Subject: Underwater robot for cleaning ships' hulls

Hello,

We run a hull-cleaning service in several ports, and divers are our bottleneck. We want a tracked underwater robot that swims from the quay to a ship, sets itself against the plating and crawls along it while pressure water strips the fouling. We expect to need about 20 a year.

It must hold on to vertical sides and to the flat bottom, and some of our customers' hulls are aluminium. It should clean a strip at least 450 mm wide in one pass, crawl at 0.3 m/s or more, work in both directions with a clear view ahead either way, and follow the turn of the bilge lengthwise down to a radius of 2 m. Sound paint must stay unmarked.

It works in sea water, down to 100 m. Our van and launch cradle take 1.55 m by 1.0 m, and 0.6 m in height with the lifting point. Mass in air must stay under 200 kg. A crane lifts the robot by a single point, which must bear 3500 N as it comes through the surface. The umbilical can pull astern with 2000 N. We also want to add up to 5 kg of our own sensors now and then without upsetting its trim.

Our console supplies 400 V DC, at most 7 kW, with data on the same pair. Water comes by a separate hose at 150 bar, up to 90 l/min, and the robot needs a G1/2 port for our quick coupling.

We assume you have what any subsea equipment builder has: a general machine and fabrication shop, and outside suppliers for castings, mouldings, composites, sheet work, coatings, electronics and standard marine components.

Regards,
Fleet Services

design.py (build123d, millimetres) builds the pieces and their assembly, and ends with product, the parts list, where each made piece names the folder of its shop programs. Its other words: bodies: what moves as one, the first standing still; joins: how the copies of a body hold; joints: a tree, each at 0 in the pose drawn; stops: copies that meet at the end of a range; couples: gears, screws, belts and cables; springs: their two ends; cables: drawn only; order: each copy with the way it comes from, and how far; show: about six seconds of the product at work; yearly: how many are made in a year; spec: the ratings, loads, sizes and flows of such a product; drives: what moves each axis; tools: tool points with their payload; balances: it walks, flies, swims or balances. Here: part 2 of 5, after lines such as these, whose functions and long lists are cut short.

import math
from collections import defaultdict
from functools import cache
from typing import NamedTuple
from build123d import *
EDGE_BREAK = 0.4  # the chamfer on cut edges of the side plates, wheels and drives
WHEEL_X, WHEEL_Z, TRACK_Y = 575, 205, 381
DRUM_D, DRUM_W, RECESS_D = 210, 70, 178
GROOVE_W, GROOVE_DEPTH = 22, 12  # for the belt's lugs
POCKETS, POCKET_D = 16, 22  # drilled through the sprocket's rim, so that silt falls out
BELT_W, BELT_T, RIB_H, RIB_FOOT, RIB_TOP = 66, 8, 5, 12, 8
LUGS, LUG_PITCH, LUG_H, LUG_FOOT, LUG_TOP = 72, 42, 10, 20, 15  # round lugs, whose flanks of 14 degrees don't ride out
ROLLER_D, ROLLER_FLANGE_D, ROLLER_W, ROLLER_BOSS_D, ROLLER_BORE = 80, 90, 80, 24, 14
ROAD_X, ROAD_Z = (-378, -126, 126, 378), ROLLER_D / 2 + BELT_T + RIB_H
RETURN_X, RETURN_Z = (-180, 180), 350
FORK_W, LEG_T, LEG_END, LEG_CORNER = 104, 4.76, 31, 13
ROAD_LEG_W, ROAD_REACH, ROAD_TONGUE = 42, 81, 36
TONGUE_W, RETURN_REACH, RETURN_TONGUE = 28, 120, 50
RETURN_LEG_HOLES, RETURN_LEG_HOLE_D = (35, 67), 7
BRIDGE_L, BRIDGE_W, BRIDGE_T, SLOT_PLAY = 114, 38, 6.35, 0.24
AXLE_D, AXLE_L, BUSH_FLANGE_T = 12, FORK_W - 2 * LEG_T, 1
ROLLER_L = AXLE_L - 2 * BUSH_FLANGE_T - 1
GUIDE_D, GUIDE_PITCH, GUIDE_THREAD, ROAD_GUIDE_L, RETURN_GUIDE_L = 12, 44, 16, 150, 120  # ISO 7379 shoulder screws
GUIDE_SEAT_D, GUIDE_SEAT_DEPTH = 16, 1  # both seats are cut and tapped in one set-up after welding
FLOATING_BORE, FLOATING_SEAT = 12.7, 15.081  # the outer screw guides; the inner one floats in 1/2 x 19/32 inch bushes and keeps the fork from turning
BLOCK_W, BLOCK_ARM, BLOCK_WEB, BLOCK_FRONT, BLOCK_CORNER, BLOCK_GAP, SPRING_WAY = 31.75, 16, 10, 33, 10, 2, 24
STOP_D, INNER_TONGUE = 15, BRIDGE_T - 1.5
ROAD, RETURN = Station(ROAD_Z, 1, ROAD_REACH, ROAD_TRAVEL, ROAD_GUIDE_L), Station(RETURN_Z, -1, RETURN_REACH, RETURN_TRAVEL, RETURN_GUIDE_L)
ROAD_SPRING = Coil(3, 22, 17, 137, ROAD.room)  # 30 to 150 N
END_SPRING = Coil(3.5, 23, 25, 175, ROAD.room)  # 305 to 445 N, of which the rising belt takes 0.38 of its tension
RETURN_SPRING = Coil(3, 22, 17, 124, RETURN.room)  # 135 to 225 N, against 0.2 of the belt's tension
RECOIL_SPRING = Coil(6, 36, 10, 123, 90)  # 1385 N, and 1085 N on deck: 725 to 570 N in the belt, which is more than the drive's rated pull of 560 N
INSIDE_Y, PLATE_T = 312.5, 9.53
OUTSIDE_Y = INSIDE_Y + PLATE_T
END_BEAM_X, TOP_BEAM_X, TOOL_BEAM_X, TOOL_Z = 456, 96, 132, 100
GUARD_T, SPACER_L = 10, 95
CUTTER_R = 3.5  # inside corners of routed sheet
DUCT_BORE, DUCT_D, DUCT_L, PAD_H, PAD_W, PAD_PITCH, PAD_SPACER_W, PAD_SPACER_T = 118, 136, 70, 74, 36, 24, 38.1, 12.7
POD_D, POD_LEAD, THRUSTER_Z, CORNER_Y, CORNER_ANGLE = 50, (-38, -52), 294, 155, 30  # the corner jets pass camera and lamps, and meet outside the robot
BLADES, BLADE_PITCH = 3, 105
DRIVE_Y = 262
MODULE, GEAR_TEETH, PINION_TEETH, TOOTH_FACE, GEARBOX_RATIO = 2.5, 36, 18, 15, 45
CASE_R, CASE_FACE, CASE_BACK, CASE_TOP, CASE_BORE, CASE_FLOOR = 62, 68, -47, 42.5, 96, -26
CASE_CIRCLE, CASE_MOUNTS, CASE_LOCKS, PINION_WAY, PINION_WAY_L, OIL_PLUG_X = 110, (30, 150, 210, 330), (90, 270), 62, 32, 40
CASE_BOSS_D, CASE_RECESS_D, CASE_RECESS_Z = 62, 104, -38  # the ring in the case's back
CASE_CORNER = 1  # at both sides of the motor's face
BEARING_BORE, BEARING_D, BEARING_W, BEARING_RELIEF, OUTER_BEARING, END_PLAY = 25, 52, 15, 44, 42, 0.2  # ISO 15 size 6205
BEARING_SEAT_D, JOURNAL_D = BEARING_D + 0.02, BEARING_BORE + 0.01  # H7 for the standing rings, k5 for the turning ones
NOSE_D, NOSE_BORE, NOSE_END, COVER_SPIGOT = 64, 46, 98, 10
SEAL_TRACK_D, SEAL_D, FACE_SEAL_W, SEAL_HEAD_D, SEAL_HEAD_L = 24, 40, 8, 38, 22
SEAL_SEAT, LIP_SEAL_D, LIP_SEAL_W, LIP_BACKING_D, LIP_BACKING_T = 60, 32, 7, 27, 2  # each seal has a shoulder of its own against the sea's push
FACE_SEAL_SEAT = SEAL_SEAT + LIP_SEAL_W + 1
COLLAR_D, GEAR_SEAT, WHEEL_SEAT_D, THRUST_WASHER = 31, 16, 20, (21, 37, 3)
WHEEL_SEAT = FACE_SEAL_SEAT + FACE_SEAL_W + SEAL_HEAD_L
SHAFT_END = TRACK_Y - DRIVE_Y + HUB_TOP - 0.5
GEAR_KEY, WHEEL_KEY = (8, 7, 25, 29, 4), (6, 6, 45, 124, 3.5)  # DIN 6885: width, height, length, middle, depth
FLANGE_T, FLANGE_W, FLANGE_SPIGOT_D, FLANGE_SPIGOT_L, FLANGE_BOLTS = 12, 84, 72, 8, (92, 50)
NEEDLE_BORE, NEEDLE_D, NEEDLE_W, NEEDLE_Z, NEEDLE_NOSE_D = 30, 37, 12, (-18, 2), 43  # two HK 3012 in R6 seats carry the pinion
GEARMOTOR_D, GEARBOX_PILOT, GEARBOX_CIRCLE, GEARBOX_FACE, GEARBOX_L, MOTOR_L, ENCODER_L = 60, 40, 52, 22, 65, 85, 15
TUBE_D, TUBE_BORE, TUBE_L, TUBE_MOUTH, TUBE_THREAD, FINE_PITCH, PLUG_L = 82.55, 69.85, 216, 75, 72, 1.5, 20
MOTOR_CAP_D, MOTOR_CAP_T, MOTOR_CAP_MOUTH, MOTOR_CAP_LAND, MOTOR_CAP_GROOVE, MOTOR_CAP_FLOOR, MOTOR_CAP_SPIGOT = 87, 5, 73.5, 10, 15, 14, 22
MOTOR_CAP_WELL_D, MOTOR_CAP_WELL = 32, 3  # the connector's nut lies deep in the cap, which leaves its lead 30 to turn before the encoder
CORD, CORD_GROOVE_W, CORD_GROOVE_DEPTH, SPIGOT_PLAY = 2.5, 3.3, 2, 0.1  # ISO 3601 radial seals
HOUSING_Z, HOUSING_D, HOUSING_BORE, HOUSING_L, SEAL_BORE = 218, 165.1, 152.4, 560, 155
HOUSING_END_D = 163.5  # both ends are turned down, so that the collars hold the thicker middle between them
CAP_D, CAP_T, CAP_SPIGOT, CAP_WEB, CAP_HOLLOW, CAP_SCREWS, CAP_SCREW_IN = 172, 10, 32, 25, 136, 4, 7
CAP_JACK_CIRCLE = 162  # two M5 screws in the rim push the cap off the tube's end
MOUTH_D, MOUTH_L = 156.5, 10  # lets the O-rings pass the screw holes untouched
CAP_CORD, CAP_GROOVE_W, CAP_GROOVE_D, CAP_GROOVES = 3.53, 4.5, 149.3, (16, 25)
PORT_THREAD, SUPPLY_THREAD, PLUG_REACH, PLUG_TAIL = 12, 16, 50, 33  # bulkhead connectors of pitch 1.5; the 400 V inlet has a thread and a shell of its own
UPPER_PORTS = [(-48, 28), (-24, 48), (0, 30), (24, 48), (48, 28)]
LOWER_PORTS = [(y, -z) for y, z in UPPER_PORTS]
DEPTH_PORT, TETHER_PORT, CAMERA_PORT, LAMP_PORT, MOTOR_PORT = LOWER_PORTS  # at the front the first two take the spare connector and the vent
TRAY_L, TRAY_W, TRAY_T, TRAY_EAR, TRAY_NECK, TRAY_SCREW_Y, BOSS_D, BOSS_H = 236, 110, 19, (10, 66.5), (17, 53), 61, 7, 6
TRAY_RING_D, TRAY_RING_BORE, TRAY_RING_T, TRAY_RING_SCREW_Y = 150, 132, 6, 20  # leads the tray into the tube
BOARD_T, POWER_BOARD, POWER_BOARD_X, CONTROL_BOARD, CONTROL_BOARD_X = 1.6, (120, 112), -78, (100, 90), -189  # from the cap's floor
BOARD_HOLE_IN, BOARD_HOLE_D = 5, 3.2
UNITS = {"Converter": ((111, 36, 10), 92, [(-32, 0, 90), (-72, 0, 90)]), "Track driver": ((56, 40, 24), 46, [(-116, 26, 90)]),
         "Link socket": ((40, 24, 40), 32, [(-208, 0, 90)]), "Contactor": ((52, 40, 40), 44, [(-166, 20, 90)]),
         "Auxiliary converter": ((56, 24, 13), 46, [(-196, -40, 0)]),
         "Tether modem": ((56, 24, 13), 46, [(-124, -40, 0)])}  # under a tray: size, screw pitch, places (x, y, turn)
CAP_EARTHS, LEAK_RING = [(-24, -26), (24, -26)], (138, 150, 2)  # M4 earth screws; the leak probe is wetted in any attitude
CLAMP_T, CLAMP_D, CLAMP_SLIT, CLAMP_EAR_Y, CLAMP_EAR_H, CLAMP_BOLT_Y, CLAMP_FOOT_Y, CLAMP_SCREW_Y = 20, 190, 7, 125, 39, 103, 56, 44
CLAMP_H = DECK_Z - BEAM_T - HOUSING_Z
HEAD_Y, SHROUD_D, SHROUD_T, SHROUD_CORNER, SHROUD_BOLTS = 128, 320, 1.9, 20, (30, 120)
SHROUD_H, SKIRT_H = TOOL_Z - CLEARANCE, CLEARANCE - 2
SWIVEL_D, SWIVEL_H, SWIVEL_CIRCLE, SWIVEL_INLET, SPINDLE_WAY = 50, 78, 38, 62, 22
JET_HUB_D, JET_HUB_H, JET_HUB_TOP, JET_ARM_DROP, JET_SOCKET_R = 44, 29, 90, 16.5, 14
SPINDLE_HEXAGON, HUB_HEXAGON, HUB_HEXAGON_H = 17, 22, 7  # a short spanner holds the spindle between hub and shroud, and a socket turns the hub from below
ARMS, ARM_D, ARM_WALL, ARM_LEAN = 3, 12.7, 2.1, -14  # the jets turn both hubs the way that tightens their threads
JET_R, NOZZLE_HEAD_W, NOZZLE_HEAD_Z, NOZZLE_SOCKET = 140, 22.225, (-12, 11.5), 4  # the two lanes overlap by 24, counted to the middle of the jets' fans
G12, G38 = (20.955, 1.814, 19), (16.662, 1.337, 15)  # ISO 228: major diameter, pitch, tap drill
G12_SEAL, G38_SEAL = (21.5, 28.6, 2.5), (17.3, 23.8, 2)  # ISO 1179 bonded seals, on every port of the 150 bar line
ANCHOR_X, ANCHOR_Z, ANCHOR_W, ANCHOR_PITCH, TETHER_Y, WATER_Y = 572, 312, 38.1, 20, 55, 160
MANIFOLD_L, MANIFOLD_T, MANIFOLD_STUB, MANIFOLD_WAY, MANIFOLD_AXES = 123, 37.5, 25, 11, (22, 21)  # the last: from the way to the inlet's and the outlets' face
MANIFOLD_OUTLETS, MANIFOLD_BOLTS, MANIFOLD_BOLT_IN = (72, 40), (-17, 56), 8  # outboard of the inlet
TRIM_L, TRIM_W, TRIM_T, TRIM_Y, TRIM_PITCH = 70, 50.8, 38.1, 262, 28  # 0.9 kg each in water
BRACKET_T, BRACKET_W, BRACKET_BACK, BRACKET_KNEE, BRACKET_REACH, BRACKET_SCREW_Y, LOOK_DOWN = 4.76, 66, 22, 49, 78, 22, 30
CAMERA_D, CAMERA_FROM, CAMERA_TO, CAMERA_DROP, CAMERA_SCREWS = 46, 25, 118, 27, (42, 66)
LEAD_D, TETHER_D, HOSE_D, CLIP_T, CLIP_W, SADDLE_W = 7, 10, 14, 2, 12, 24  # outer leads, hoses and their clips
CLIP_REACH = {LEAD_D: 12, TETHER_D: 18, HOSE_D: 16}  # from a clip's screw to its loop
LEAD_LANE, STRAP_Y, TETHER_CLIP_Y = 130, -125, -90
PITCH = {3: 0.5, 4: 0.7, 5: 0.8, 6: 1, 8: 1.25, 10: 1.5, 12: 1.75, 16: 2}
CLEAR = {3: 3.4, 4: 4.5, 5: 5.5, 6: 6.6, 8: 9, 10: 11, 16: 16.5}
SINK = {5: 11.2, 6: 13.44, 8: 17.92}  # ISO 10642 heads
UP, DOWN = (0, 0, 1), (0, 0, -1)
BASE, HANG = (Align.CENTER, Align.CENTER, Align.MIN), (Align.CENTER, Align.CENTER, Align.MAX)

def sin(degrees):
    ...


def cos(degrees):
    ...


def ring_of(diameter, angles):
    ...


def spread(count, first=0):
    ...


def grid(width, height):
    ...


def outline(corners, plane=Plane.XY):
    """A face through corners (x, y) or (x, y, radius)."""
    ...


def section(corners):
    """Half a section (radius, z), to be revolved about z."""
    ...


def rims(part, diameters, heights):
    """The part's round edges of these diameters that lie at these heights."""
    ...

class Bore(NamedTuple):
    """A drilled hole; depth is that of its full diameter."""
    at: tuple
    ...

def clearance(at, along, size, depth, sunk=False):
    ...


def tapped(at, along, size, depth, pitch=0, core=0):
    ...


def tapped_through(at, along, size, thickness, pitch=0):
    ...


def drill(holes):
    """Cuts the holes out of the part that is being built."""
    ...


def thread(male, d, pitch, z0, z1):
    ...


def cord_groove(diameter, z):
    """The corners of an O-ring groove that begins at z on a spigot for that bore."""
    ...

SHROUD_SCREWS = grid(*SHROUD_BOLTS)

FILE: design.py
def coil(sizes):
    with BuildPart() as spring:
        Cylinder(sizes.outer / 2, sizes.fitted, align=BASE)
        Cylinder(sizes.outer / 2 - sizes.wire, sizes.fitted, align=BASE, mode=Mode.SUBTRACT)
    return spring.part


@cache
def make_recoil_spring():
    return coil(RECOIL_SPRING)


def belt_line(lift):
    """The closed line that runs round wheels and rollers, lift above their treads, from the nose of the sprocket upward."""
    wheel, roller = DRUM_D / 2 + lift, ROLLER_D / 2 + lift
    rounds = [(Vector(WHEEL_X, WHEEL_Z), wheel), (Vector(RETURN_X[1], RETURN_Z), roller), (Vector(RETURN_X[0], RETURN_Z), roller),
              (Vector(-WHEEL_X, WHEEL_Z), wheel), (Vector(ROAD_X[0], ROAD_Z), roller), (Vector(ROAD_X[-1], ROAD_Z), roller)]
    rounds.append(rounds[0])
    edges, normal = [], Vector(1, 0)
    for (a, ra), (b, rb) in zip(rounds, rounds[1:]):
        leave = (b - a).normalized().rotate(Axis.Z, -math.degrees(math.acos((ra - rb) / (b - a).length)))
        edges += [Edge.make_three_point_arc(a + normal * ra, a + (normal + leave).normalized() * ra, a + leave * ra), Edge.make_line(a + leave * ra, b + leave * rb)]
        normal = leave
    return Wire([*edges, Edge.make_three_point_arc(b + normal * rb, b + (normal + Vector(1, 0)).normalized() * rb, b + Vector(rb, 0))])


@cache
def make_track():
    cord = (POCKETS * LUG_PITCH / math.pi - DRUM_D) / 2  # where the lugs have the sprocket's pitch
    line, rib_root, rib_tip = belt_line(cord), cord - BELT_T + 1, cord - BELT_T - RIB_H

    def row(count, tooth):
        return [Plane(line @ (k / count), x_dir=line % (k / count), z_dir=UP) * tooth for k in range(count)]

    rib = outline([(-(RIB_FOOT + 1) / 2, rib_root), ((RIB_FOOT + 1) / 2, rib_root), (RIB_TOP / 2, rib_tip), (-RIB_TOP / 2, rib_tip)], Plane.XY.offset(-BELT_W / 2))
    lug = Solid.make_cone(LUG_FOOT / 2 + (LUG_FOOT - LUG_TOP) / LUG_H, LUG_TOP / 2, LUG_H + 2, Plane((0, cord - 2, 0), z_dir=(0, 1, 0)))
    with BuildPart() as track:
        add(Solid.extrude(Pos(0, 0, -BELT_W / 2) * Face(belt_line(BELT_T), [belt_line(0)]), (0, 0, BELT_W)))
        add(row(2 * LUGS, Solid.extrude(rib, (0, 0, BELT_W))) + row(LUGS, lug))
    return track.part


# ================================================================ roller stations: z from the axle toward the guide
def leg_blank(width, reach, tongue, holes=()):
    shoulder = [(width / 2, reach), (TONGUE_W / 2, reach)] if width > TONGUE_W else []
    half = [(width / 2, -LEG_END, LEG_CORNER), *shoulder, (TONGUE_W / 2, reach + tongue, 3)]
    with BuildSketch() as blank:
        add(outline(half + [(-c[0], *c[1:]) for c in reversed(half)]))
        Circle(CLEAR[6] / 2, mode=Mode.SUBTRACT)
        for y in holes:
            with Locations((0, y)):
                Circle(RETURN_LEG_HOLE_D / 2, mode=Mode.SUBTRACT)
    return blank.sketch


@cache
def make_road_leg():
    with BuildPart() as leg:
        extrude(leg_blank(ROAD_LEG_W, ROAD_REACH, ROAD_TONGUE), LEG_T)
    return leg.part


@cache
def make_return_leg():
    with BuildPart() as leg:
        extrude(leg_blank(TONGUE_W, RETURN_REACH, RETURN_TONGUE, RETURN_LEG_HOLES), LEG_T)
    return leg.part


@cache
def make_road_inner_leg():
    with BuildPart() as leg:
        extrude(leg_blank(ROAD_LEG_W, ROAD_REACH, INNER_TONGUE), LEG_T)
    return leg.part


@cache
def make_return_inner_leg():
    with BuildPart() as leg:
        extrude(leg_blank(TONGUE_W, RETURN_REACH, INNER_TONGUE, RETURN_LEG_HOLES), LEG_T)
    return leg.part


GUIDES = [(0, k * GUIDE_PITCH / 2) for k in (1, -1)]
BRIDGE_HOLES = [tapped_through((x, y, BRIDGE_T - GUIDE_SEAT_DEPTH), DOWN, 10, BRIDGE_T - GUIDE_SEAT_DEPTH) for x, y in GUIDES]


@cache
def bridge_blank():
    with BuildSketch() as blank:
        RectangleRounded(BRIDGE_W, BRIDGE_L, 3)
        with GridLocations(0, FORK_W - LEG_T, 1, 2):
            Rectangle(TONGUE_W + SLOT_PLAY, LEG_T + SLOT_PLAY, mode=Mode.SUBTRACT)
    return blank.sketch


@cache
def make_fork_bridge():
    with BuildPart() as bridge:
        extrude(bridge_blank(), BRIDGE_T)
        with Locations([(x, y, BRIDGE_T) for x, y in GUIDES]):
            Cylinder(GUIDE_SEAT_D / 2, GUIDE_SEAT_DEPTH, align=HANG, mode=Mode.SUBTRACT)
        drill(BRIDGE_HOLES)
    return bridge.part


BLOCK_BACK = OUTSIDE_Y - TRACK_Y


def block_profile(station):
    """A bracket with two arms, as it is seen along x: each arm holds a bush for each guide screw."""
    web, top = BLOCK_BACK + BLOCK_WEB, station.block_h
    return outline([(BLOCK_BACK, 0), (BLOCK_FRONT, 0), (BLOCK_FRONT, BLOCK_ARM), (web, BLOCK_ARM, BLOCK_CORNER), (web, top - BLOCK_ARM, BLOCK_CORNER),
                    (BLOCK_FRONT, top - BLOCK_ARM), (BLOCK_FRONT, top), (BLOCK_BACK, top)])


def block_holes(station):
    """The seats of each guide screw's two bushes are reamed in line, through both arms."""
    top = station.block_h
    return [*(Bore((x, y, 0), UP, math.floor(2 * seat - 1) / 2, top + 3, ream=seat) for (x, y), seat in zip(GUIDES, (ROLLER_BORE, FLOATING_SEAT))),
            Bore((0, 0, 0), UP, SPRING_WAY, BLOCK_ARM + 1), clearance((0, 0, top), DOWN, 6, BLOCK_ARM),
            *(tapped((0, BLOCK_BACK, z), (0, 1, 0), 8, 18) for z in (BLOCK_ARM / 2, top - BLOCK_ARM / 2))]


def guide_block(station):
    with BuildPart() as block:
        extrude(Plane.YZ * block_profile(station), BLOCK_W / 2, both=True)
        drill(block_holes(station))
    return block.part


@cache
def make_guide_block():
    return guide_block(ROAD)


@cache
def make_return_guide_block():
    return guide_block(RETURN)


@cache
def make_road_spring():
    return coil(ROAD_SPRING)


@cache
def make_end_spring():
    return coil(END_SPRING)


@cache
def make_return_spring():
    return coil(RETURN_SPRING)


STOP_HOLES = [tapped((0, 0, 0), UP, 6, 16)]


def bump_stop(station):
    """A rod that guides the spring; the fork's bridge meets its tip."""
    with BuildPart() as stop:
        Cylinder(STOP_D / 2, station.room - station.travel, align=BASE)
        drill(STOP_HOLES)
    return stop.part


@cache
def make_road_stop():
    return bump_stop(ROAD)


@cache
def make_return_stop():
    return bump_stop(RETURN)


@cache
def make_roller():
    tread, flange, root, boss = ROLLER_D / 2, ROLLER_FLANGE_D / 2, ROLLER_D / 2 - GROOVE_DEPTH, ROLLER_BOSS_D / 2
    half = [(root, GROOVE_W / 2), (tread, GROOVE_W / 2), (tread, DRUM_W / 2), (flange, DRUM_W / 2), (flange, ROLLER_W / 2 - 1), (flange - 1, ROLLER_W / 2), (boss, ROLLER_W / 2),
            (boss, ROLLER_L / 2), (ROLLER_BORE / 2, ROLLER_L / 2)]
    with BuildPart() as roller:
        revolve(section(half + [(r, -z) for r, z in reversed(half)]), Axis.Z)
    return roller.part


AXLE_HOLES = [tapped((0, 0, s * AXLE_L / 2), (0, 0, -s), 6, 13) for s in (1, -1)]


@cache
def make_roller_axle():
    with BuildPart() as axle:
        Cylinder(AXLE_D / 2 - 0.05, AXLE_L)
        chamfer(axle.edges().filter_by(GeomType.CIRCLE), 0.5)
        drill(AXLE_HOLES)
    return axle.part


PAD_SPACER_HOLES = [clearance((x, y, PAD_SPACER_T), DOWN, 5, PAD_SPACER_T) for x, y in grid(PAD_PITCH, PAD_PITCH)]


@cache
def make_thruster_spacer():
    with BuildPart() as spacer:
        Box(PAD_SPACER_W, PAD_SPACER_W, PAD_SPACER_T, align=BASE)
        drill(PAD_SPACER_HOLES)
    return spacer.part


# ================================================================ drives
FLANGE_PLACES = grid(*FLANGE_BOLTS)
INNER_BEARING = CASE_FLOOR - BEARING_W
CASE_HOLES = [*(tapped((x, y, CASE_TOP), DOWN, 6, 15) for x, y in ring_of(CASE_CIRCLE, CASE_MOUNTS + CASE_LOCKS)),
              *(tapped((-CASE_FACE, y, z), (1, 0, 0), 6, 15) for y, z in FLANGE_PLACES),
              tapped_through((OIL_PLUG_X, 0, CASE_RECESS_Z), UP, 8, CASE_FLOOR - CASE_RECESS_Z)]


@cache
def case_outline():
    with BuildSketch() as shape:
        Circle(CASE_R)
        Rectangle(CASE_FACE, 2 * CASE_R, align=(Align.MAX, Align.CENTER))
        fillet(shape.vertices().group_by(Axis.X)[0], CASE_CORNER)
    return shape.sketch


@cache
def make_gear_case():
    bore, seat, relief, spigot = CASE_BORE / 2, BEARING_SEAT_D / 2, BEARING_RELIEF / 2, FLANGE_SPIGOT_D / 2
    with BuildPart() as case:
        extrude(Pos(0, 0, CASE_BACK) * case_outline(), CASE_TOP - CASE_BACK)
        chamfer(case.faces().filter_by(Axis.Z).edges(), EDGE_BREAK)
        revolve(section([(0, INNER_BEARING - 1), (relief, INNER_BEARING - 1), (relief, INNER_BEARING), (seat, INNER_BEARING), (seat, CASE_FLOOR), (bore, CASE_FLOOR),
                         (bore, CASE_TOP - 1), (bore + 1, CASE_TOP), (0, CASE_TOP)]), Axis.Z, mode=Mode.SUBTRACT)
        revolve(section([(CASE_BOSS_D / 2, CASE_BACK), (CASE_RECESS_D / 2, CASE_BACK), (CASE_RECESS_D / 2, CASE_RECESS_Z), (CASE_BOSS_D / 2, CASE_RECESS_Z)]), Axis.Z, mode=Mode.SUBTRACT)
        chamfer(rims(case, (CASE_BOSS_D, CASE_RECESS_D), [CASE_BACK]), EDGE_BREAK)
        way = [(0, 0), (spigot + 1, 0), (spigot, 1), (spigot, FLANGE_SPIGOT_L + 1), (PINION_WAY / 2, FLANGE_SPIGOT_L + 1), (PINION_WAY / 2, PINION_WAY_L), (0, PINION_WAY_L)]
        revolve(Plane((-CASE_FACE, 0, 0), z_dir=(1, 0, 0)) * section(way), Axis.X, mode=Mode.SUBTRACT)
        drill(CASE_HOLES)
    return case.part


MOUNT_FACE = INSIDE_Y - DRIVE_Y
SEAL_MOUTH = FACE_SEAL_SEAT + FACE_SEAL_W
COVER_GROOVE = CASE_TOP - COVER_SPIGOT + 3
BEARING_COVER_HOLES = [clearance((x, y, MOUNT_FACE), DOWN, 6, MOUNT_FACE - CASE_TOP, sunk=sunk) for angles, sunk in ((CASE_MOUNTS, False), (CASE_LOCKS, True))
                       for x, y in ring_of(CASE_CIRCLE, angles)]


@cache
def make_bearing_cover():
    low, spigot, nose, seat, shoulder = CASE_TOP - COVER_SPIGOT, (CASE_BORE - SPIGOT_PLAY) / 2, NOSE_D / 2, BEARING_SEAT_D / 2, OUTER_BEARING + BEARING_W + END_PLAY
    with BuildPart() as cover:
        revolve(section([(seat + 0.5, low), (spigot - 1, low), (spigot, low + 1), *cord_groove(CASE_BORE, COVER_GROOVE), (spigot, CASE_TOP), (CASE_R + 1, CASE_TOP), (CASE_R + 1, MOUNT_FACE),
                         (nose, MOUNT_FACE), (nose, NOSE_END - 1), (nose - 1, NOSE_END), (NOSE_BORE / 2, NOSE_END), (NOSE_BORE / 2, SEAL_MOUTH),
                         (SEAL_D / 2 + 0.5, SEAL_MOUTH), (SEAL_D / 2, SEAL_MOUTH - 0.5), (SEAL_D / 2, FACE_SEAL_SEAT),
                         (LIP_SEAL_D / 2 + 0.5, FACE_SEAL_SEAT), (LIP_SEAL_D / 2, FACE_SEAL_SEAT - 0.5), (LIP_SEAL_D / 2, SEAL_SEAT), (LIP_BACKING_D / 2, SEAL_SEAT),
                         (LIP_BACKING_D / 2, SEAL_SEAT - LIP_BACKING_T), (BEARING_RELIEF / 2, SEAL_SEAT - LIP_BACKING_T), (BEARING_RELIEF / 2, shoulder), (seat, shoulder), (seat, low + 0.5)]), Axis.Z)
        chamfer([*rims(cover, [2 * CASE_R + 2], (CASE_TOP, MOUNT_FACE)), *rims(cover, [NOSE_BORE], [NOSE_END])], EDGE_BREAK)
        drill(BEARING_COVER_HOLES)
    return cover.part


SHAFT_HOLES = [tapped((0, 0, SHAFT_END), DOWN, 8, 18)]
KEYS = ((GEAR_KEY, BEARING_BORE), (WHEEL_KEY, WHEEL_SEAT_D))


@cache
def make_output_shaft():
    """The seals' track is thinner than the journal, so that the bearing passes over it untouched."""
    journal, collar, track, seat, step = JOURNAL_D / 2, COLLAR_D / 2, SEAL_TRACK_D / 2, WHEEL_SEAT_D / 2 - 0.015, OUTER_BEARING + BEARING_W
    with BuildPart() as shaft:
        revolve(section([(0, INNER_BEARING + 0.5), (journal - 1, INNER_BEARING + 0.5), (journal, INNER_BEARING + 1.5), (journal, CASE_FLOOR), (collar, CASE_FLOOR), (collar, GEAR_SEAT), (journal, GEAR_SEAT),
                         (journal, step), (track, step + 1.5), (track, WHEEL_SEAT - 1), (track - 0.3, WHEEL_SEAT), (seat, WHEEL_SEAT), (seat, SHAFT_END - 1), (seat - 1, SHAFT_END), (0, SHAFT_END)]), Axis.Z)
        for (width, _, length, middle, depth), diameter in KEYS:
            with BuildSketch(Plane.YZ.offset(diameter / 2 - depth)):
                with Locations((0, middle)):
                    SlotOverall(length, width, rotation=90)
            extrude(amount=depth + 1, mode=Mode.SUBTRACT)
        drill(SHAFT_HOLES)
    return shaft.part


PLUG_GROOVE, PLUG_LAND, PLUG_RELIEF, PLUG_HOLLOW = 2.5, 8, 3, GEARMOTOR_D + 1


def tube_plug(z):
    """The sealed, threaded spigot that screws into the motor tube, from its shoulder at z."""
    land, relief, major = (TUBE_MOUTH - SPIGOT_PLAY) / 2, TUBE_THREAD / 2 - 1.1, TUBE_THREAD / 2
    return [(land, z), *cord_groove(TUBE_MOUTH, z + PLUG_GROOVE), (land, z + PLUG_LAND), (relief, z + PLUG_LAND), (relief, z + PLUG_LAND + PLUG_RELIEF),
            (major, z + PLUG_LAND + PLUG_RELIEF), (major, z + PLUG_L - 1), (major - 1, z + PLUG_L), (PLUG_HOLLOW / 2, z + PLUG_L)]


GEARBOX_PLACES = ring_of(GEARBOX_CIRCLE, spread(4, 45))
FLANGE_GROOVE = 2.3 - FLANGE_SPIGOT_L
MOTOR_FLANGE_HOLES = [*(clearance((x, y, -FLANGE_SPIGOT_L), UP, 5, FLANGE_SPIGOT_L + GEARBOX_FACE) for x, y in GEARBOX_PLACES),
                      *(clearance((x, y, 0), UP, 6, FLANGE_T) for x, y in FLANGE_PLACES)]

@cache
def make_motor_flange():
    spigot, front, nose, seat, land = (FLANGE_SPIGOT_D - SPIGOT_PLAY) / 2, -FLANGE_SPIGOT_L, NEEDLE_NOSE_D / 2, NEEDLE_D / 2 - 0.02, NEEDLE_BORE / 2 + 1.5
    (tip, back), pilot = NEEDLE_Z, GEARBOX_PILOT / 2
    with BuildPart() as flange:
        revolve(section([(seat + 0.5, tip), (nose, tip), (nose, front), (spigot - 0.8, front), (spigot, front + 0.8), *cord_groove(FLANGE_SPIGOT_D, FLANGE_GROOVE), (spigot, 0), (CASE_R, 0),
                         (CASE_R, FLANGE_T), *tube_plug(FLANGE_T), (PLUG_HOLLOW / 2, GEARBOX_FACE), (pilot, GEARBOX_FACE), (pilot, GEARBOX_FACE - 4), (seat, GEARBOX_FACE - 5.5),
                         (seat, back), (land, back), (land, tip + NEEDLE_W), (seat, tip + NEEDLE_W), (seat, tip + 0.5)]), Axis.Z)
        Box(3 * CASE_R, FLANGE_W, TUBE_L, mode=Mode.INTERSECT)
        drill(MOTOR_FLANGE_HOLES)
    return flange.part


CAP_ANGLES = spread(CAP_SCREWS, 45)


def radial(diameter, z):
    """The mouths of a cap's screw holes, each with its way in."""
    return [((x, y, z), (-cos(a), -sin(a), 0)) for a, (x, y) in zip(CAP_ANGLES, ring_of(diameter, CAP_ANGLES))]


TUBE_THREADS = [thread(False, TUBE_THREAD, FINE_PITCH, PLUG_LAND + 0.5, PLUG_L + 1)]
TUBE_HOLES = [clearance(at, along, 5, 7) for at, along in radial(TUBE_D, TUBE_L - MOTOR_CAP_LAND / 2)]


@cache
def make_motor_tube():
    """It screws onto the flange; its cap is pushed in, so that the lead is not twisted."""
    mouth, major, bore, land, seal = TUBE_MOUTH / 2, TUBE_THREAD / 2, TUBE_BORE / 2, MOTOR_CAP_MOUTH / 2, FLANGE_SPIGOT_D / 2
    screwed = [(bore, PLUG_L + 5), (major + 0.25, PLUG_L + 5), (major + 0.25, PLUG_L + 1), (major, PLUG_L + 1), (major, PLUG_LAND + 0.5), (mouth, PLUG_LAND + 0.5),
               (mouth, 1.5), (mouth + 0.6, 0), (TUBE_D / 2, 0)]
    plain = [(TUBE_D / 2, 0), (land + 0.5, 0), (land, 0.5), (land, MOTOR_CAP_LAND + 0.3), (seal, MOTOR_CAP_LAND + 3), (seal, MOTOR_CAP_SPIGOT + 2), (bore, MOTOR_CAP_SPIGOT + 2)]
    with BuildPart() as tube:
        revolve(section(screwed + [(r, TUBE_L - z) for r, z in plain]), Axis.Z)
        drill(TUBE_HOLES)
    return tube.part


MOTOR_CAP_PORT = Bore((0, 0, -MOTOR_CAP_T), UP, PORT_THREAD + 0.2, MOTOR_CAP_T + MOTOR_CAP_WELL + 1)
MOTOR_CAP_HOLES = [tapped(at, along, 5, 9.5) for at, along in radial(MOTOR_CAP_MOUTH - 2 * SPIGOT_PLAY, MOTOR_CAP_LAND / 2)]


@cache
def make_motor_cap():
    rim, land, spigot, hollow = MOTOR_CAP_D / 2, MOTOR_CAP_MOUTH / 2 - SPIGOT_PLAY, (FLANGE_SPIGOT_D - SPIGOT_PLAY) / 2, PLUG_HOLLOW / 2
    with BuildPart() as cap:
        revolve(section([(0, -MOTOR_CAP_T), (rim - 1, -MOTOR_CAP_T), (rim, 1 - MOTOR_CAP_T), (rim, 0), (land, 0), (land, MOTOR_CAP_LAND), (spigot, MOTOR_CAP_LAND + 1),
                         *cord_groove(FLANGE_SPIGOT_D, MOTOR_CAP_GROOVE), (spigot, MOTOR_CAP_SPIGOT - 1), (spigot - 1, MOTOR_CAP_SPIGOT), (hollow, MOTOR_CAP_SPIGOT),
                         (hollow, MOTOR_CAP_FLOOR), (MOTOR_CAP_WELL_D / 2, MOTOR_CAP_FLOOR), (MOTOR_CAP_WELL_D / 2, MOTOR_CAP_WELL), (0, MOTOR_CAP_WELL)]), Axis.Z)
        drill([MOTOR_CAP_PORT, *MOTOR_CAP_HOLES])
    return cap.part


# ================================================================ pressure housing
HOUSING_HOLES = [clearance(at, along, 5, 8) for s in (1, -1) for at, along in radial(HOUSING_END_D, s * (HOUSING_L / 2 - CAP_SCREW_IN))]
HOUSING_SHOULDER = TOP_BEAM_X - CLAMP_T / 2


@cache
def make_housing_tube():
    half = HOUSING_L / 2
    end = [(HOUSING_BORE / 2, half - CAP_SPIGOT - 5), (SEAL_BORE / 2, half - CAP_SPIGOT - 2), (SEAL_BORE / 2, half - MOUTH_L - 3),
           (MOUTH_D / 2, half - MOUTH_L - 0.3), (MOUTH_D / 2, half - 0.5), (MOUTH_D / 2 + 0.5, half), (HOUSING_END_D / 2 - 0.5, half), (HOUSING_END_D / 2, half - 0.5), (HOUSING_END_D / 2, HOUSING_SHOULDER), (HOUSING_D / 2, HOUSING_SHOULDER)]
    with BuildPart() as tube:
        revolve(section(end + [(r, -z) for r, z in reversed(end)]), Axis.Z)
        drill(HOUSING_HOLES)
    return tube.part


CAP_SPIGOT_D, CAP_LAND_D = SEAL_BORE - SPIGOT_PLAY, MOUTH_D - 2 * SPIGOT_PLAY
CAP_PORTS = [tapped_through((*port, 0), DOWN, SUPPLY_THREAD if port == TETHER_PORT else PORT_THREAD, CAP_WEB, FINE_PITCH) for port in UPPER_PORTS + LOWER_PORTS]
CAP_SIDE_HOLES = [tapped(at, along, 5, 10) for at, along in radial(CAP_LAND_D, -CAP_T - CAP_SCREW_IN)]
CAP_JACK_HOLES = [tapped_through((x, y, 0), DOWN, 5, CAP_T) for x, y in ring_of(CAP_JACK_CIRCLE, spread(2))]
CAP_FLOOR_HOLES = [*(tapped((x, y, -CAP_WEB), UP, 4, 9.5) for x, y in CAP_EARTHS), *(tapped((s * TRAY_SCREW_Y, 0, -CAP_WEB), UP, 5, 11.5) for s in (1, -1))]


@cache
def make_housing_cap():
    spigot, root, end = CAP_SPIGOT_D / 2, CAP_GROOVE_D / 2, -CAP_T - CAP_SPIGOT
    grooves = [(r, -CAP_T - z + k * CAP_GROOVE_W / 2) for z in CAP_GROOVES for r, k in ((spigot, 1), (root, 1), (root, -1), (spigot, -1))]
    with BuildPart() as cap:
        revolve(section([(0, 0), (CAP_D / 2 - 1, 0), (CAP_D / 2, -1), (CAP_D / 2, -CAP_T), (CAP_LAND_D / 2, -CAP_T),
                         (CAP_LAND_D / 2, -CAP_T - MOUTH_L), (spigot, -CAP_T - MOUTH_L - 1), *grooves, (spigot, end + 1), (spigot - 1, end), (CAP_HOLLOW / 2, end), (CAP_HOLLOW / 2, -CAP_WEB), (0, -CAP_WEB)]), Axis.Z)
        drill(CAP_PORTS + CAP_SIDE_HOLES + CAP_JACK_HOLES + CAP_FLOOR_HOLES)
    return cap.part


def board_holes(size):
    return grid(size[0] - 2 * BOARD_HOLE_IN, size[1] - 2 * BOARD_HOLE_IN)


def unit_screws(name):
    _, pitch, places = UNITS[name]
    return [(x + dx, y + dy) for x, y, turn in places for dx, dy in ring_of(pitch, spread(2, turn))]


POWER_BOSSES = [(POWER_BOARD_X + x, y) for x, y in board_holes(POWER_BOARD)]
CONTROL_BOSSES = [(CONTROL_BOARD_X - y, x) for x, y in board_holes(CONTROL_BOARD)]  # the control board lies across the tray
BOSSES = POWER_BOSSES + CONTROL_BOSSES
TRAY_HOLES = [*(tapped((x, y, TRAY_T / 2 + BOSS_H), DOWN, 3, 8) for x, y in BOSSES), *(tapped((x, y, -TRAY_T / 2), UP, 3, 6.2) for name in UNITS for x, y in unit_screws(name)),
              *(clearance((0, s * TRAY_SCREW_Y, 0), (-1, 0, 0), 5, TRAY_EAR[0]) for s in (1, -1)),
              *(tapped((-TRAY_L, s * TRAY_RING_SCREW_Y, 0), (1, 0, 0), 5, 15.5) for s in (1, -1))]


def tray_blank():
    (ear_l, ear_y), (neck_l, neck_y), side = TRAY_EAR, TRAY_NECK, TRAY_W / 2
    half = [(0, ear_y), (-ear_l, ear_y), (-ear_l, neck_y, CUTTER_R), (-neck_l, neck_y, CUTTER_R), (neck_y - side - neck_l, side), (-TRAY_L, side)]
    return outline(half + [(c[0], -c[1], *c[2:]) for c in reversed(half)])


@cache
def make_tray():
    with BuildPart() as tray:
        extrude(tray_blank(), TRAY_T / 2, both=True)
        with Locations([(x, y, TRAY_T / 2) for x, y in BOSSES]):
            Cylinder(BOSS_D / 2, BOSS_H, align=BASE)
        drill(TRAY_HOLES)
    return tray.part


TRAY_RING_HOLES = [clearance((s * TRAY_RING_SCREW_Y, 0, TRAY_RING_T), DOWN, 5, TRAY_RING_T) for s in (1, -1)]


@cache
def tray_ring_blank():
    with BuildSketch() as blank:
        Circle(TRAY_RING_D / 2)
        Circle(TRAY_RING_BORE / 2, mode=Mode.SUBTRACT)
        Rectangle((TRAY_RING_D + TRAY_RING_BORE) / 2, TRAY_T)
        fillet(blank.vertices().filter_by(lambda v: abs(v.Y) > 1), CUTTER_R)
    return blank.sketch


@cache
def make_tray_ring():
    with BuildPart() as ring:
        extrude(tray_ring_blank(), TRAY_RING_T)
        drill(TRAY_RING_HOLES)
    return ring.part


BOARD_CORNER = 3


def bare_board(size):
    with BuildPart() as board:
        with BuildSketch():
            RectangleRounded(*size, BOARD_CORNER)
            with Locations(board_holes(size)):
                Circle(BOARD_HOLE_D / 2, mode=Mode.SUBTRACT)
        extrude(amount=BOARD_T)
    return board.part


@cache
def make_power_board():
    return bare_board(POWER_BOARD)


@cache
def make_control_board():
    return bare_board(CONTROL_BOARD)


CLAMP_HOLES = [clearance((CLAMP_BOLT_Y, -CLAMP_EAR_H / 2, CLAMP_T / 2), (0, 1, 0), 6, CLAMP_EAR_H),
               tapped((LEAD_LANE - CLIP_REACH[LEAD_D], CLAMP_EAR_H / 2, CLAMP_T / 2), (0, -1, 0), 5, 11.5),
               *(tapped((s * CLAMP_SCREW_Y, CLAMP_H, CLAMP_T / 2), (0, -1, 0), 6, 17) for s in (1, -1))]


@cache
def clamp_blank():
    with BuildSketch() as blank:
        Circle(CLAMP_D / 2)
        Rectangle(2 * CLAMP_FOOT_Y, CLAMP_H, align=(Align.CENTER, Align.MIN))
        Rectangle(CLAMP_EAR_Y, CLAMP_EAR_H, align=(Align.MIN, Align.CENTER))
        fillet(blank.vertices().filter_by(lambda v: v.Y > 1 or v.Y < -1), CUTTER_R)
        Circle(HOUSING_END_D / 2, mode=Mode.SUBTRACT)
        Rectangle(CLAMP_D, CLAMP_SLIT, align=(Align.MIN, Align.CENTER), mode=Mode.SUBTRACT)
    return blank.sketch


@cache
def make_housing_clamp():
    with BuildPart() as clamp:
        extrude(clamp_blank(), CLAMP_T)
        drill(CLAMP_HOLES)
    return clamp.part


# ================================================================ cleaning heads, fittings, brackets
SHROUD_HOLES = [clearance((x, y, 0), UP, 6, SHROUD_T) for x, y in SHROUD_SCREWS]


@cache
def make_shroud():
    r = SHROUD_D / 2
    with BuildPart() as shroud:
        revolve(section([(SPINDLE_WAY / 2, 0), (r, 0, SHROUD_CORNER + SHROUD_T), (r, SHROUD_H), (r - SHROUD_T, SHROUD_H), (r - SHROUD_T, SHROUD_T, SHROUD_CORNER), (SPINDLE_WAY / 2, SHROUD_T)]), Axis.Z)
        drill(SHROUD_HOLES)
    return shroud.part


ARM_BORE, SPINDLE_THREAD, SPINDLE_THREAD_L = ARM_D - 2 * ARM_WALL, 16, 10
JET_HUB_BORE = Bore((0, 0, 0), DOWN, SPINDLE_THREAD - FINE_PITCH, JET_ARM_DROP + 3, SPINDLE_THREAD, SPINDLE_THREAD_L + 2.5, FINE_PITCH)
JET_HUB_HOLES = [Bore((x, y, -JET_ARM_DROP), (-cos(a), -sin(a), 0), 8, JET_HUB_D / 2 - 5) for a, (x, y) in zip(spread(ARMS), ring_of(JET_HUB_D, spread(ARMS)))]
JET_SOCKETS = [h._replace(d=ARM_D + 0.2, depth=JET_HUB_D / 2 - JET_SOCKET_R) for h in JET_HUB_HOLES]


@cache
def make_jet_hub():
    r = JET_HUB_D / 2
    with BuildPart() as hub:
        revolve(section([(0, 0), (r - 1, 0), (r, -1), (r, 1 - JET_HUB_H), (r - 1, -JET_HUB_H), (0, -JET_HUB_H)]), Axis.Z)
        hexagon(HUB_HEXAGON, -JET_HUB_H - HUB_HEXAGON_H, -JET_HUB_H)
        drill([JET_HUB_BORE])
        drill(JET_SOCKETS)
        drill(JET_HUB_HOLES)
    return hub.part


ARM_L = JET_R - NOZZLE_HEAD_W / 2 + NOZZLE_SOCKET - JET_SOCKET_R


@cache
def make_jet_arm():
    with BuildPart() as arm:
        with BuildSketch(Plane.YZ):
            Circle(ARM_D / 2)
            Circle(ARM_BORE / 2, mode=Mode.SUBTRACT)
        extrude(amount=ARM_L)
    return arm.part


NOZZLE_THREAD, NOZZLE_TAIL = 8, 6
NOZZLE_HEAD_HOLES = [Bore((-NOZZLE_HEAD_W / 2, 0, 0), (1, 0, 0), d, depth) for d, depth in ((ARM_D + 0.2, NOZZLE_SOCKET), (6, NOZZLE_HEAD_W / 2))]
NOZZLE_PORT = tapped((0, 0, NOZZLE_HEAD_Z[0]), UP, NOZZLE_THREAD, NOZZLE_TAIL + 2)._replace(depth=4 - NOZZLE_HEAD_Z[0])


@cache
def make_nozzle_head():
    bottom, top = NOZZLE_HEAD_Z
    with BuildPart() as head:
        with Locations((0, 0, bottom)):
            Box(NOZZLE_HEAD_W, NOZZLE_HEAD_W, top - bottom, align=BASE)
        for hole in (*NOZZLE_HEAD_HOLES, NOZZLE_PORT):
            drill([hole])
    return head.part


MANIFOLD_FACE, MANIFOLD_BOTTOM, MANIFOLD_END = MANIFOLD_AXES[0], -MANIFOLD_AXES[1], MANIFOLD_STUB - MANIFOLD_L
MANIFOLD_PORTS = [Bore((MANIFOLD_FACE, 0, 0), (-1, 0, 0), G12[2], MANIFOLD_FACE + 1, G12[0], 15, G12[1]),
                  *(Bore((0, -y, MANIFOLD_BOTTOM), UP, G38[2], -MANIFOLD_BOTTOM, G38[0], 13, G38[1]) for y in MANIFOLD_OUTLETS),
                  Bore((0, MANIFOLD_END, 0), (0, 1, 0), G38[2], 17, G38[0], 13, G38[1])]
MANIFOLD_SCREWS = [(MANIFOLD_FACE - MANIFOLD_BOLT_IN, -y, MANIFOLD_BOTTOM) for y in MANIFOLD_BOLTS]
MANIFOLD_HOLES = [*MANIFOLD_PORTS, Bore((0, MANIFOLD_END, 0), (0, 1, 0), MANIFOLD_WAY, -MANIFOLD_END), *(clearance(at, UP, 6, MANIFOLD_T) for at in MANIFOLD_SCREWS)]


@cache
def make_manifold():
    """From where the inlet meets the long way, which a plug shuts; x runs out along the hose. The ports' faces are milled for their bonded seals."""
    with BuildPart() as manifold:
        with Locations((MANIFOLD_FACE, MANIFOLD_END, MANIFOLD_BOTTOM)):
            Box(MANIFOLD_T, MANIFOLD_L, MANIFOLD_T, align=(Align.MAX, Align.MIN, Align.MIN))
        for hole in MANIFOLD_HOLES:
            drill([hole])
    return manifold.part


ANCHOR_THREAD = 20
ANCHOR_PORTS = [tapped_through((ANCHOR_W / 2, -TETHER_Y, 0), (-1, 0, 0), ANCHOR_THREAD, ANCHOR_W, FINE_PITCH), tapped((ANCHOR_W / 2, 0, 0), (-1, 0, 0), 12, 24)]
ANCHOR_HOLES = [*ANCHOR_PORTS, *(tapped((k * ANCHOR_PITCH / 2, s * INSIDE_Y, 0), (0, -s, 0), 8, 18) for s in (1, -1) for k in (1, -1)),
                *(tapped((ANCHOR_W / 2 - MANIFOLD_BOLT_IN, -WATER_Y - y, -ANCHOR_W / 2), UP, 6, 15) for y in MANIFOLD_BOLTS)]


@cache
def make_tether_anchor():
    """The beam across the stern; x runs out along the tether."""
    with BuildPart() as anchor:
        Box(ANCHOR_W, 2 * INSIDE_Y, ANCHOR_W)
        drill(ANCHOR_HOLES)
    return anchor.part


TRIM_HOLES = [clearance((k * TRIM_PITCH / 2, 0, TRIM_T), DOWN, 8, TRIM_T) for k in (1, -1)]


@cache
def make_trim_weight():
    with BuildPart() as weight:
        Box(TRIM_L, TRIM_W, TRIM_T, align=BASE)
        drill(TRIM_HOLES)
    return weight.part


BRACKET_BEND_R = 7
BRACKET_FACE = Plane((BRACKET_KNEE, 0, 0), x_dir=(cos(LOOK_DOWN), 0, -sin(LOOK_DOWN)), z_dir=(sin(LOOK_DOWN), 0, cos(LOOK_DOWN)))  # the underside of the sloping leg
SENSOR_SCREWS = [(x, 0) for x in CAMERA_SCREWS]
SENSOR_HOLES = [clearance(tuple(BRACKET_FACE.from_local_coords((x, y, BRACKET_T))), tuple(-BRACKET_FACE.z_dir), 4, BRACKET_T) for x, y in SENSOR_SCREWS]


@cache
def make_sensor_bracket():
    def leg(x, z):
        p = BRACKET_FACE.from_local_coords((x, 0, z))
        return p.X, p.Z

    knee = BRACKET_KNEE + BRACKET_T * sin(LOOK_DOWN / 2) / cos(LOOK_DOWN / 2)
    side = [(-BRACKET_BACK, 0), (BRACKET_KNEE, 0, BRACKET_BEND_R), leg(BRACKET_REACH, 0), leg(BRACKET_REACH, BRACKET_T), (knee, BRACKET_T, BRACKET_BEND_R + BRACKET_T), (-BRACKET_BACK, BRACKET_T)]
    with BuildPart() as bracket:
        extrude(outline(side, Plane.XZ), BRACKET_W / 2, both=True)
        drill([clearance((0, s * BRACKET_SCREW_Y, 0), UP, 6, BRACKET_T) for s in (1, -1)])
        drill(SENSOR_HOLES)
    return bracket.part


# ================================================================ bought parts
def turned(corners):
    with BuildPart() as part:
        revolve(section(corners), Axis.Z)
    return part.part


def hexagon(across, z0, z1, mode=Mode.ADD):
    extrude(outline(ring_of(across / cos(30), spread(6)), Plane.XY.offset(z0)), z1 - z0, mode=mode)


def make_hex_screw(d, length, across, height):
    with BuildPart() as screw:
        revolve(section([(0, -length), (d / 2 - 0.6, -length), (d / 2, 0.6 - length), (d / 2, 0), (0, 0)]), Axis.Z)
        hexagon(across, 0, height)
    return screw.part


@cache
def make_screw(standard, d, length):
    r, tip = d / 2, min(0.12 * d, 0.6)
    if standard == "ISO4762":
        head, key = {3: (5.5, 2.5), 4: (7, 3), 5: (8.5, 4), 6: (10, 5), 8: (13, 6), 10: (16, 8)}[d]
        top, corners = d, [(r, 0), (head / 2, 0), (head / 2, 0.9 * d), (head / 2 - 0.08 * d, d)]
    elif standard == "ISO4017":
        return make_hex_screw(d, length, *{8: (13, 5.3), 10: (16, 6.4)}[d])
    elif standard == "ISO7380":
        head, key = {4: (7.6, 2.5), 5: (9.5, 3), 6: (10.5, 4), 8: (14, 5)}[d]
        top, corners = 0.55 * d, [(r, 0), (head / 2, 0), (head / 2, 0.08 * d), (0.44 * head, 0.24 * d), (0.36 * head, 0.42 * d), (0.62 * key, 0.55 * d)]
    else:
        head, key = SINK[d], {5: 3, 6: 4, 8: 5}[d]
        top, corners = 0, [(r, r - head / 2), (head / 2, 0)]
    with BuildPart() as screw:
        revolve(section([(0, -length), (r - tip, -length), (r, tip - length), *corners, (0, top)]), Axis.Z)
        hexagon(key, top - 0.4 * d, top, Mode.SUBTRACT)
    return screw.part


@cache
def make_nut(d, across, height, collar=0):
    with BuildPart() as nut:
        hexagon(across, 0, height)
        if collar:
            with Locations((0, 0, height)):
                Cone(0.47 * across, 0.4 * across, collar, align=BASE)
        Cylinder(d / 2, height + collar, align=BASE, mode=Mode.SUBTRACT)
    return nut.part


@cache
def make_washer(bore, outside, thickness):
    return turned([(bore / 2, 0), (outside / 2, 0), (outside / 2, thickness), (bore / 2, thickness)])


@cache
def make_o_ring(bore, cord):
    with BuildPart() as ring:
        Torus((bore + cord) / 2, cord / 2)
    return ring.part


@cache
def make_bush(bore, seat, length, flange, thickness):
    outside = seat + 0.04  # as sold, oversize for its seat
    return turned([(bore / 2, thickness), (flange / 2, thickness), (flange / 2, 0), (outside / 2, 0), (outside / 2, 0.5 + thickness - length), (outside / 2 - 0.4, thickness - length), (bore / 2, thickness - length)])


@cache
def make_guide_screw(length):
    r, end = GUIDE_D / 2 - 0.02, -length - GUIDE_THREAD
    with BuildPart() as screw:
        revolve(section([(0, end), (4.2, end), (5, end + 0.8), (5, -length), (r, -length), (r, 0), (9, 0), (9, 8), (8, 9), (0, 9)]), Axis.Z)
        hexagon(6, 4, 9, Mode.SUBTRACT)
    return screw.part


SPACER_STUD, SPACER_HOLES = 9, [tapped((0, 0, SPACER_L), DOWN, 6, 14)]


@cache
def make_guard_spacer():
    with BuildPart() as spacer:
        hexagon(13, 0, SPACER_L)
        Cylinder(3, SPACER_STUD, align=HANG)
        drill(SPACER_HOLES)
    return spacer.part


@cache
def make_bearing_inner():
    return make_washer(BEARING_BORE, 33.6, BEARING_W)


@cache
def make_bearing_outer():
    r, shield = BEARING_D / 2, BEARING_RELIEF / 2
    return turned([(17.1, 0.4), (shield, 0.4), (shield, 0), (r - 0.3, 0), (r, 0.3), (r, BEARING_W - 0.3), (r - 0.3, BEARING_W), (shield, BEARING_W), (shield, BEARING_W - 0.4), (17.1, BEARING_W - 0.4)])


@cache
def make_lip_seal():
    lip, r, width = SEAL_TRACK_D / 2, LIP_SEAL_D / 2, LIP_SEAL_W
    return turned([(lip + 0.8, 0), (r, 0), (r, width), (r - 1.2, width), (r - 1.2, 2), (lip + 1.8, 2), (lip + 1.8, width - 1), (lip, width - 1), (lip, width - 2.5)])


@cache
def make_face_seal():
    """The standing seat, in its rubber cup."""
    bore, r = SEAL_TRACK_D / 2 + 1, SEAL_D / 2
    return turned([(bore, 0), (r - 0.5, 0), (r, 0.5), (r, FACE_SEAL_W), (bore, FACE_SEAL_W)])


@cache
def make_face_seal_head():
    """The carbon ring, its spring, and the bellows, which is 3% under size and grips the shaft."""
    grip, r, end = 0.97 * SEAL_TRACK_D / 2, SEAL_HEAD_D / 2, SEAL_HEAD_L
    return turned([(grip + 1.5, 0), (grip + 4.5, 0), (grip + 4.5, 2), (r, 2), (r, 8), (r - 2, 8), (r - 2, end - 4), (r, end - 4), (r, end), (grip, end), (grip, end - 8), (grip + 1.5, end - 10)])


@cache
def make_needle_bearing():
    bore, r = NEEDLE_BORE / 2 + 0.02, NEEDLE_D / 2
    return turned([(bore, 0), (r - 0.5, 0), (r, 0.5), (r, NEEDLE_W - 0.5), (r - 0.5, NEEDLE_W), (bore, NEEDLE_W)])


@cache
def make_key(width, height, length):
    with BuildPart() as key:
        with BuildSketch(Plane.YZ):
            SlotOverall(length, width, rotation=90)
        extrude(amount=height)
    return key.part


def bevel_blank_and_gaps(teeth, mate):
    """Of a straight bevel gear with its apex at the origin: the corners of its toothed rim, and the gaps between its teeth."""
    cone, radius = math.degrees(math.atan2(teeth, mate)), MODULE * teeth / 2
    pitch_point, outward = Vector(radius, 0, MODULE * mate / 2), Vector(cos(cone), 0, -sin(cone))
    toe, virtual = 1 - TOOTH_FACE / pitch_point.length, radius / cos(cone)
    heel_tip, heel_root = pitch_point + outward * MODULE, pitch_point - outward * 1.6 * MODULE
    rim = [(p.X, p.Z) for p in (heel_root * toe, heel_tip * toe, heel_tip, heel_root)]

    def involute(r):
        angle = math.acos(min(virtual * cos(20) / r, 1))
        return math.tan(angle) - angle

    flank = []
    for r in (virtual + k * MODULE for k in (-1.25, -0.8, -0.4, 0, 0.4, 0.8, 1.3)):
        half = (math.pi * MODULE / 4 + 0.07) / virtual - involute(virtual) + involute(r)
        flank.append((r * math.sin(half), r * math.cos(half) - virtual))
    gap = [pitch_point + Vector(0, s * y, 0) + outward * h for s in (1, -1) for y, h in flank[::s]]
    cutter = Solid.make_loft([Wire.make_polygon([p * f for p in gap]) for f in (toe - 0.03, 1.03)], ruled=True)
    return rim, [cutter.rotate(Axis.Z, a) for a in spread(teeth)]


@cache
def make_bevel_gear():
    rim, gaps = bevel_blank_and_gaps(GEAR_TEETH, PINION_TEETH)
    bore, back = JOURNAL_D / 2 + 0.01, 30
    with BuildPart() as gear:
        revolve(section([(bore, GEAR_SEAT), (rim[0][0] - 2, GEAR_SEAT), *rim, (rim[3][0] - 4, back), (22, back), (22, OUTER_BEARING - 2), (16, OUTER_BEARING - 2), (16, OUTER_BEARING), (bore, OUTER_BEARING)]), Axis.Z)
        add(gaps, mode=Mode.SUBTRACT)
        Box(BEARING_BORE / 2 + 3.3, GEAR_KEY[0], 2 * OUTER_BEARING, align=(Align.MIN, Align.CENTER, Align.CENTER), mode=Mode.SUBTRACT)
    return gear.part


PINION_SHOULDER, PINION_BORE, PINION_KEY, PINION_WASHER, GEARBOX_SHAFT_L = -6, 16, (5, 5, 22), (6.4, 22, 3), 28
PINION_BACK = CASE_FACE + GEARBOX_FACE + PINION_SHOULDER
PINION_TOE = bevel_blank_and_gaps(PINION_TEETH, GEAR_TEETH)[0][0][1]


@cache
def make_bevel_pinion():
    rim, gaps = bevel_blank_and_gaps(PINION_TEETH, GEAR_TEETH)
    bore, hub = PINION_BORE / 2 + 0.01, NEEDLE_BORE / 2
    with BuildPart() as pinion:
        revolve(section([(bore, PINION_TOE), *rim, (hub, rim[3][1] + 1), (hub, PINION_BACK - 1), (hub - 0.5, PINION_BACK), (bore, PINION_BACK)]), Axis.Z)
        add([gap.rotate(Axis.Z, 180 / PINION_TEETH) for gap in gaps], mode=Mode.SUBTRACT)
        Box(PINION_BORE / 2 + 2.3, PINION_KEY[0], 2 * PINION_BACK, align=(Align.MIN, Align.CENTER, Align.CENTER), mode=Mode.SUBTRACT)
    return pinion.part


GEARBOX_HOLES = [tapped((x, y, 0), UP, 5, 12) for x, y in GEARBOX_PLACES]
GEARBOX_SHAFT_HOLES = [tapped((0, 0, PINION_SHOULDER - GEARBOX_SHAFT_L), UP, 6, 12)]
MOTOR_END = GEARBOX_L + MOTOR_L


@cache
def make_gearbox_case():
    r, pilot = GEARMOTOR_D / 2, GEARBOX_PILOT / 2 - 0.02
    with BuildPart() as case:
        revolve(section([(10.05, -3), (pilot, -3), (pilot, 0), (r, 0), (r, GEARBOX_L), (10, GEARBOX_L), (10, 56), (23, 56), (23, 19.9), (10.05, 19.9)]), Axis.Z)
        drill(GEARBOX_HOLES)
    return case.part


@cache
def make_gearbox_output():
    r, tip = PINION_BORE / 2, PINION_SHOULDER - GEARBOX_SHAFT_L
    with BuildPart() as carrier:
        revolve(section([(0, tip), (r - 0.5, tip), (r, tip + 0.5), (r, PINION_SHOULDER), (10, PINION_SHOULDER), (10, 20), (22.5, 20), (22.5, 55.9), (5.5, 55.9), (5.5, 40), (0, 40)]), Axis.Z)
        with Locations((r - 3, 0, PINION_SHOULDER - GEARBOX_SHAFT_L / 2)):
            add(make_key(*PINION_KEY))
        drill(GEARBOX_SHAFT_HOLES)
    return carrier.part


@cache
def make_motor_stator():
    r = GEARMOTOR_D / 2
    return turned([(5.05, GEARBOX_L), (r, GEARBOX_L), (r, MOTOR_END - 2), (r - 2, MOTOR_END), (5.05, MOTOR_END), (5.05, MOTOR_END - 9.9), (17.5, MOTOR_END - 9.9), (17.5, GEARBOX_L + 9.9), (5.05, GEARBOX_L + 9.9)])


@cache
def make_motor_rotor():
    return turned([(0, 41), (5, 41), (5, GEARBOX_L + 10), (17, GEARBOX_L + 10), (17, MOTOR_END - 10), (5, MOTOR_END - 10), (5, MOTOR_END + 8), (0, MOTOR_END + 8)])


@cache
def make_motor_encoder():
    return turned([(5.5, MOTOR_END), (22, MOTOR_END), (22, MOTOR_END + ENCODER_L), (0, MOTOR_END + ENCODER_L), (0, MOTOR_END + 9), (5.5, MOTOR_END + 9)])


PAD_HOLES = [Bore((PAD_H, y, z), (-1, 0, 0), 4.2, 11, 5, 10.5, PITCH[5]) for y, z in grid(PAD_PITCH, PAD_PITCH)]


@cache
def make_thruster():
    """Duct, arms and motor pod; the water enters at the pod's nose, toward -z, and the pad faces +x."""
    bore, outside, half, pod = DUCT_BORE / 2, DUCT_D / 2, DUCT_L / 2, POD_D / 2
    with BuildPart() as thruster:
        revolve(section([(bore, half), (bore, -22, 20), (bore + 5, -half, 2), (outside, -half + 3, 3), (outside, -5, 80), (bore + 3, half)]), Axis.Z)
        with Locations((bore + 1.5, 0, 0)):
            Box(PAD_H - bore - 1.5, PAD_W, PAD_W, align=(Align.MIN, Align.CENTER, Align.CENTER))
        revolve(section([(0, -92), (7, -91, 6), (pod, -72, 30), (pod, -8), (4.05, -8), (4.05, -19.9), (12, -19.9), (12, -50.1), (0, -50.1)]), Axis.Z)
        for a in spread(4, 45):
            extrude(outline([(pod - 1, -44), (bore + 4, -29), (bore + 2, -17), (pod - 1, -20)], Plane.XZ.rotated((0, 0, a))), 2, both=True)
        with Locations(Plane((POD_LEAD[0], 0, POD_LEAD[1]), z_dir=(1, 0, 0))):
            Cylinder(6, -POD_LEAD[0] - pod + 3, align=BASE)
        drill(PAD_HOLES)
    return thruster.part


@cache
def make_propeller(hand):
    pod, tip, sections = POD_D / 2 - 0.5, DUCT_BORE / 2 - 1.5, []
    for r, chord in ((pod - 6, 26), (40, 40), (tip + 1, 44)):
        angle = math.degrees(math.atan2(BLADE_PITCH, math.tau * r))
        sections.append(Wire.make_ellipse(chord / 2, 1.5, Plane((r, 0, 8), x_dir=(0, cos(angle), -sin(angle)), z_dir=(1, 0, 0))))
    blade = Solid.make_loft(sections) & Solid.make_cylinder(tip, DUCT_L, Plane.XY.offset(-DUCT_L / 2))
    with BuildPart() as propeller:
        revolve(section([(0, -50), (11.5, -50), (11.5, -20), (4, -20), (4, -7.5), (pod, -7.5), (pod, 30, 25), (6, 52, 5), (0, 53)]), Axis.Z)
        with PolarLocations(0, BLADES):
            add(blade)
        if hand > 0:
            mirror(about=Plane.XZ, mode=Mode.REPLACE)
    return propeller.part

def port_part(d, tail, across, corners, bore=0):
    """A part that screws into a port: its thread toward -z, a hexagon on the face and a round body above."""
    with BuildPart() as part:
        revolve(section([(0, -tail), (d / 2 - 0.8, -tail), (d / 2, 0.8 - tail), (d / 2, 0), (0, 0)]), Axis.Z)
        hexagon(across, 0, 7)
        revolve(section([(0, 7), *corners, (0, corners[-1][1])]), Axis.Z)
        if bore:
            Cylinder(bore / 2, 300, mode=Mode.SUBTRACT)
    return part.part


@cache
def make_connector(shell, d=PORT_THREAD, across=17):
    r = shell / 2
    return port_part(d, PLUG_TAIL, across, [(r - 2.5, 7), (r - 2.5, 10), (r, 10), (r, 30), (r - 1.5, 31), (r - 1.5, 38), (r - 3.5, PLUG_REACH)])


ELBOW_Z, ELBOW_REACH, ELBOW_TAIL = 27, 30, 16


@cache
def make_motor_connector():
    with BuildPart() as elbow:
        add(port_part(PORT_THREAD, ELBOW_TAIL, 17, [(7, 7), (7, 9), (9.5, 9), (9.5, ELBOW_Z + 9, 3)]))
        with Locations(Plane((0, 0, ELBOW_Z), z_dir=(1, 0, 0))):
            Cylinder(6.5, ELBOW_REACH, align=BASE)
    return elbow.part


@cache
def make_vent_plug():
    return port_part(SUPPLY_THREAD, CAP_WEB, 22, [(9, 7), (9, 16), (8, 17)])


@cache
def make_depth_sensor():
    return port_part(PORT_THREAD, PLUG_TAIL, 17, [(8, 7), (8, 14), (3, 15)])


@cache
def make_tether_socket():
    return port_part(ANCHOR_THREAD, ANCHOR_W + 4, 27, [(11, 7), (11, 12), (15, 12), (15, 45), (13, 47)])


G12_TAIL, G38_TAIL = 14, 12


@cache
def make_water_coupling():
    return port_part(G12[0], G12_TAIL, 30, [(12, 7), (12, 14), (10, 16), (10, 22), (12, 24), (12, 28), (10, 30), (10, 44)], bore=11)


HOSE_END_L = 42
HOSE_REACH = G38_SEAL[2] + HOSE_END_L


@cache
def make_hose_end():
    return port_part(G38[0], G38_TAIL, 24, [(7, 7), (7, 11), (10, 12), (10, HOSE_END_L)], bore=8)
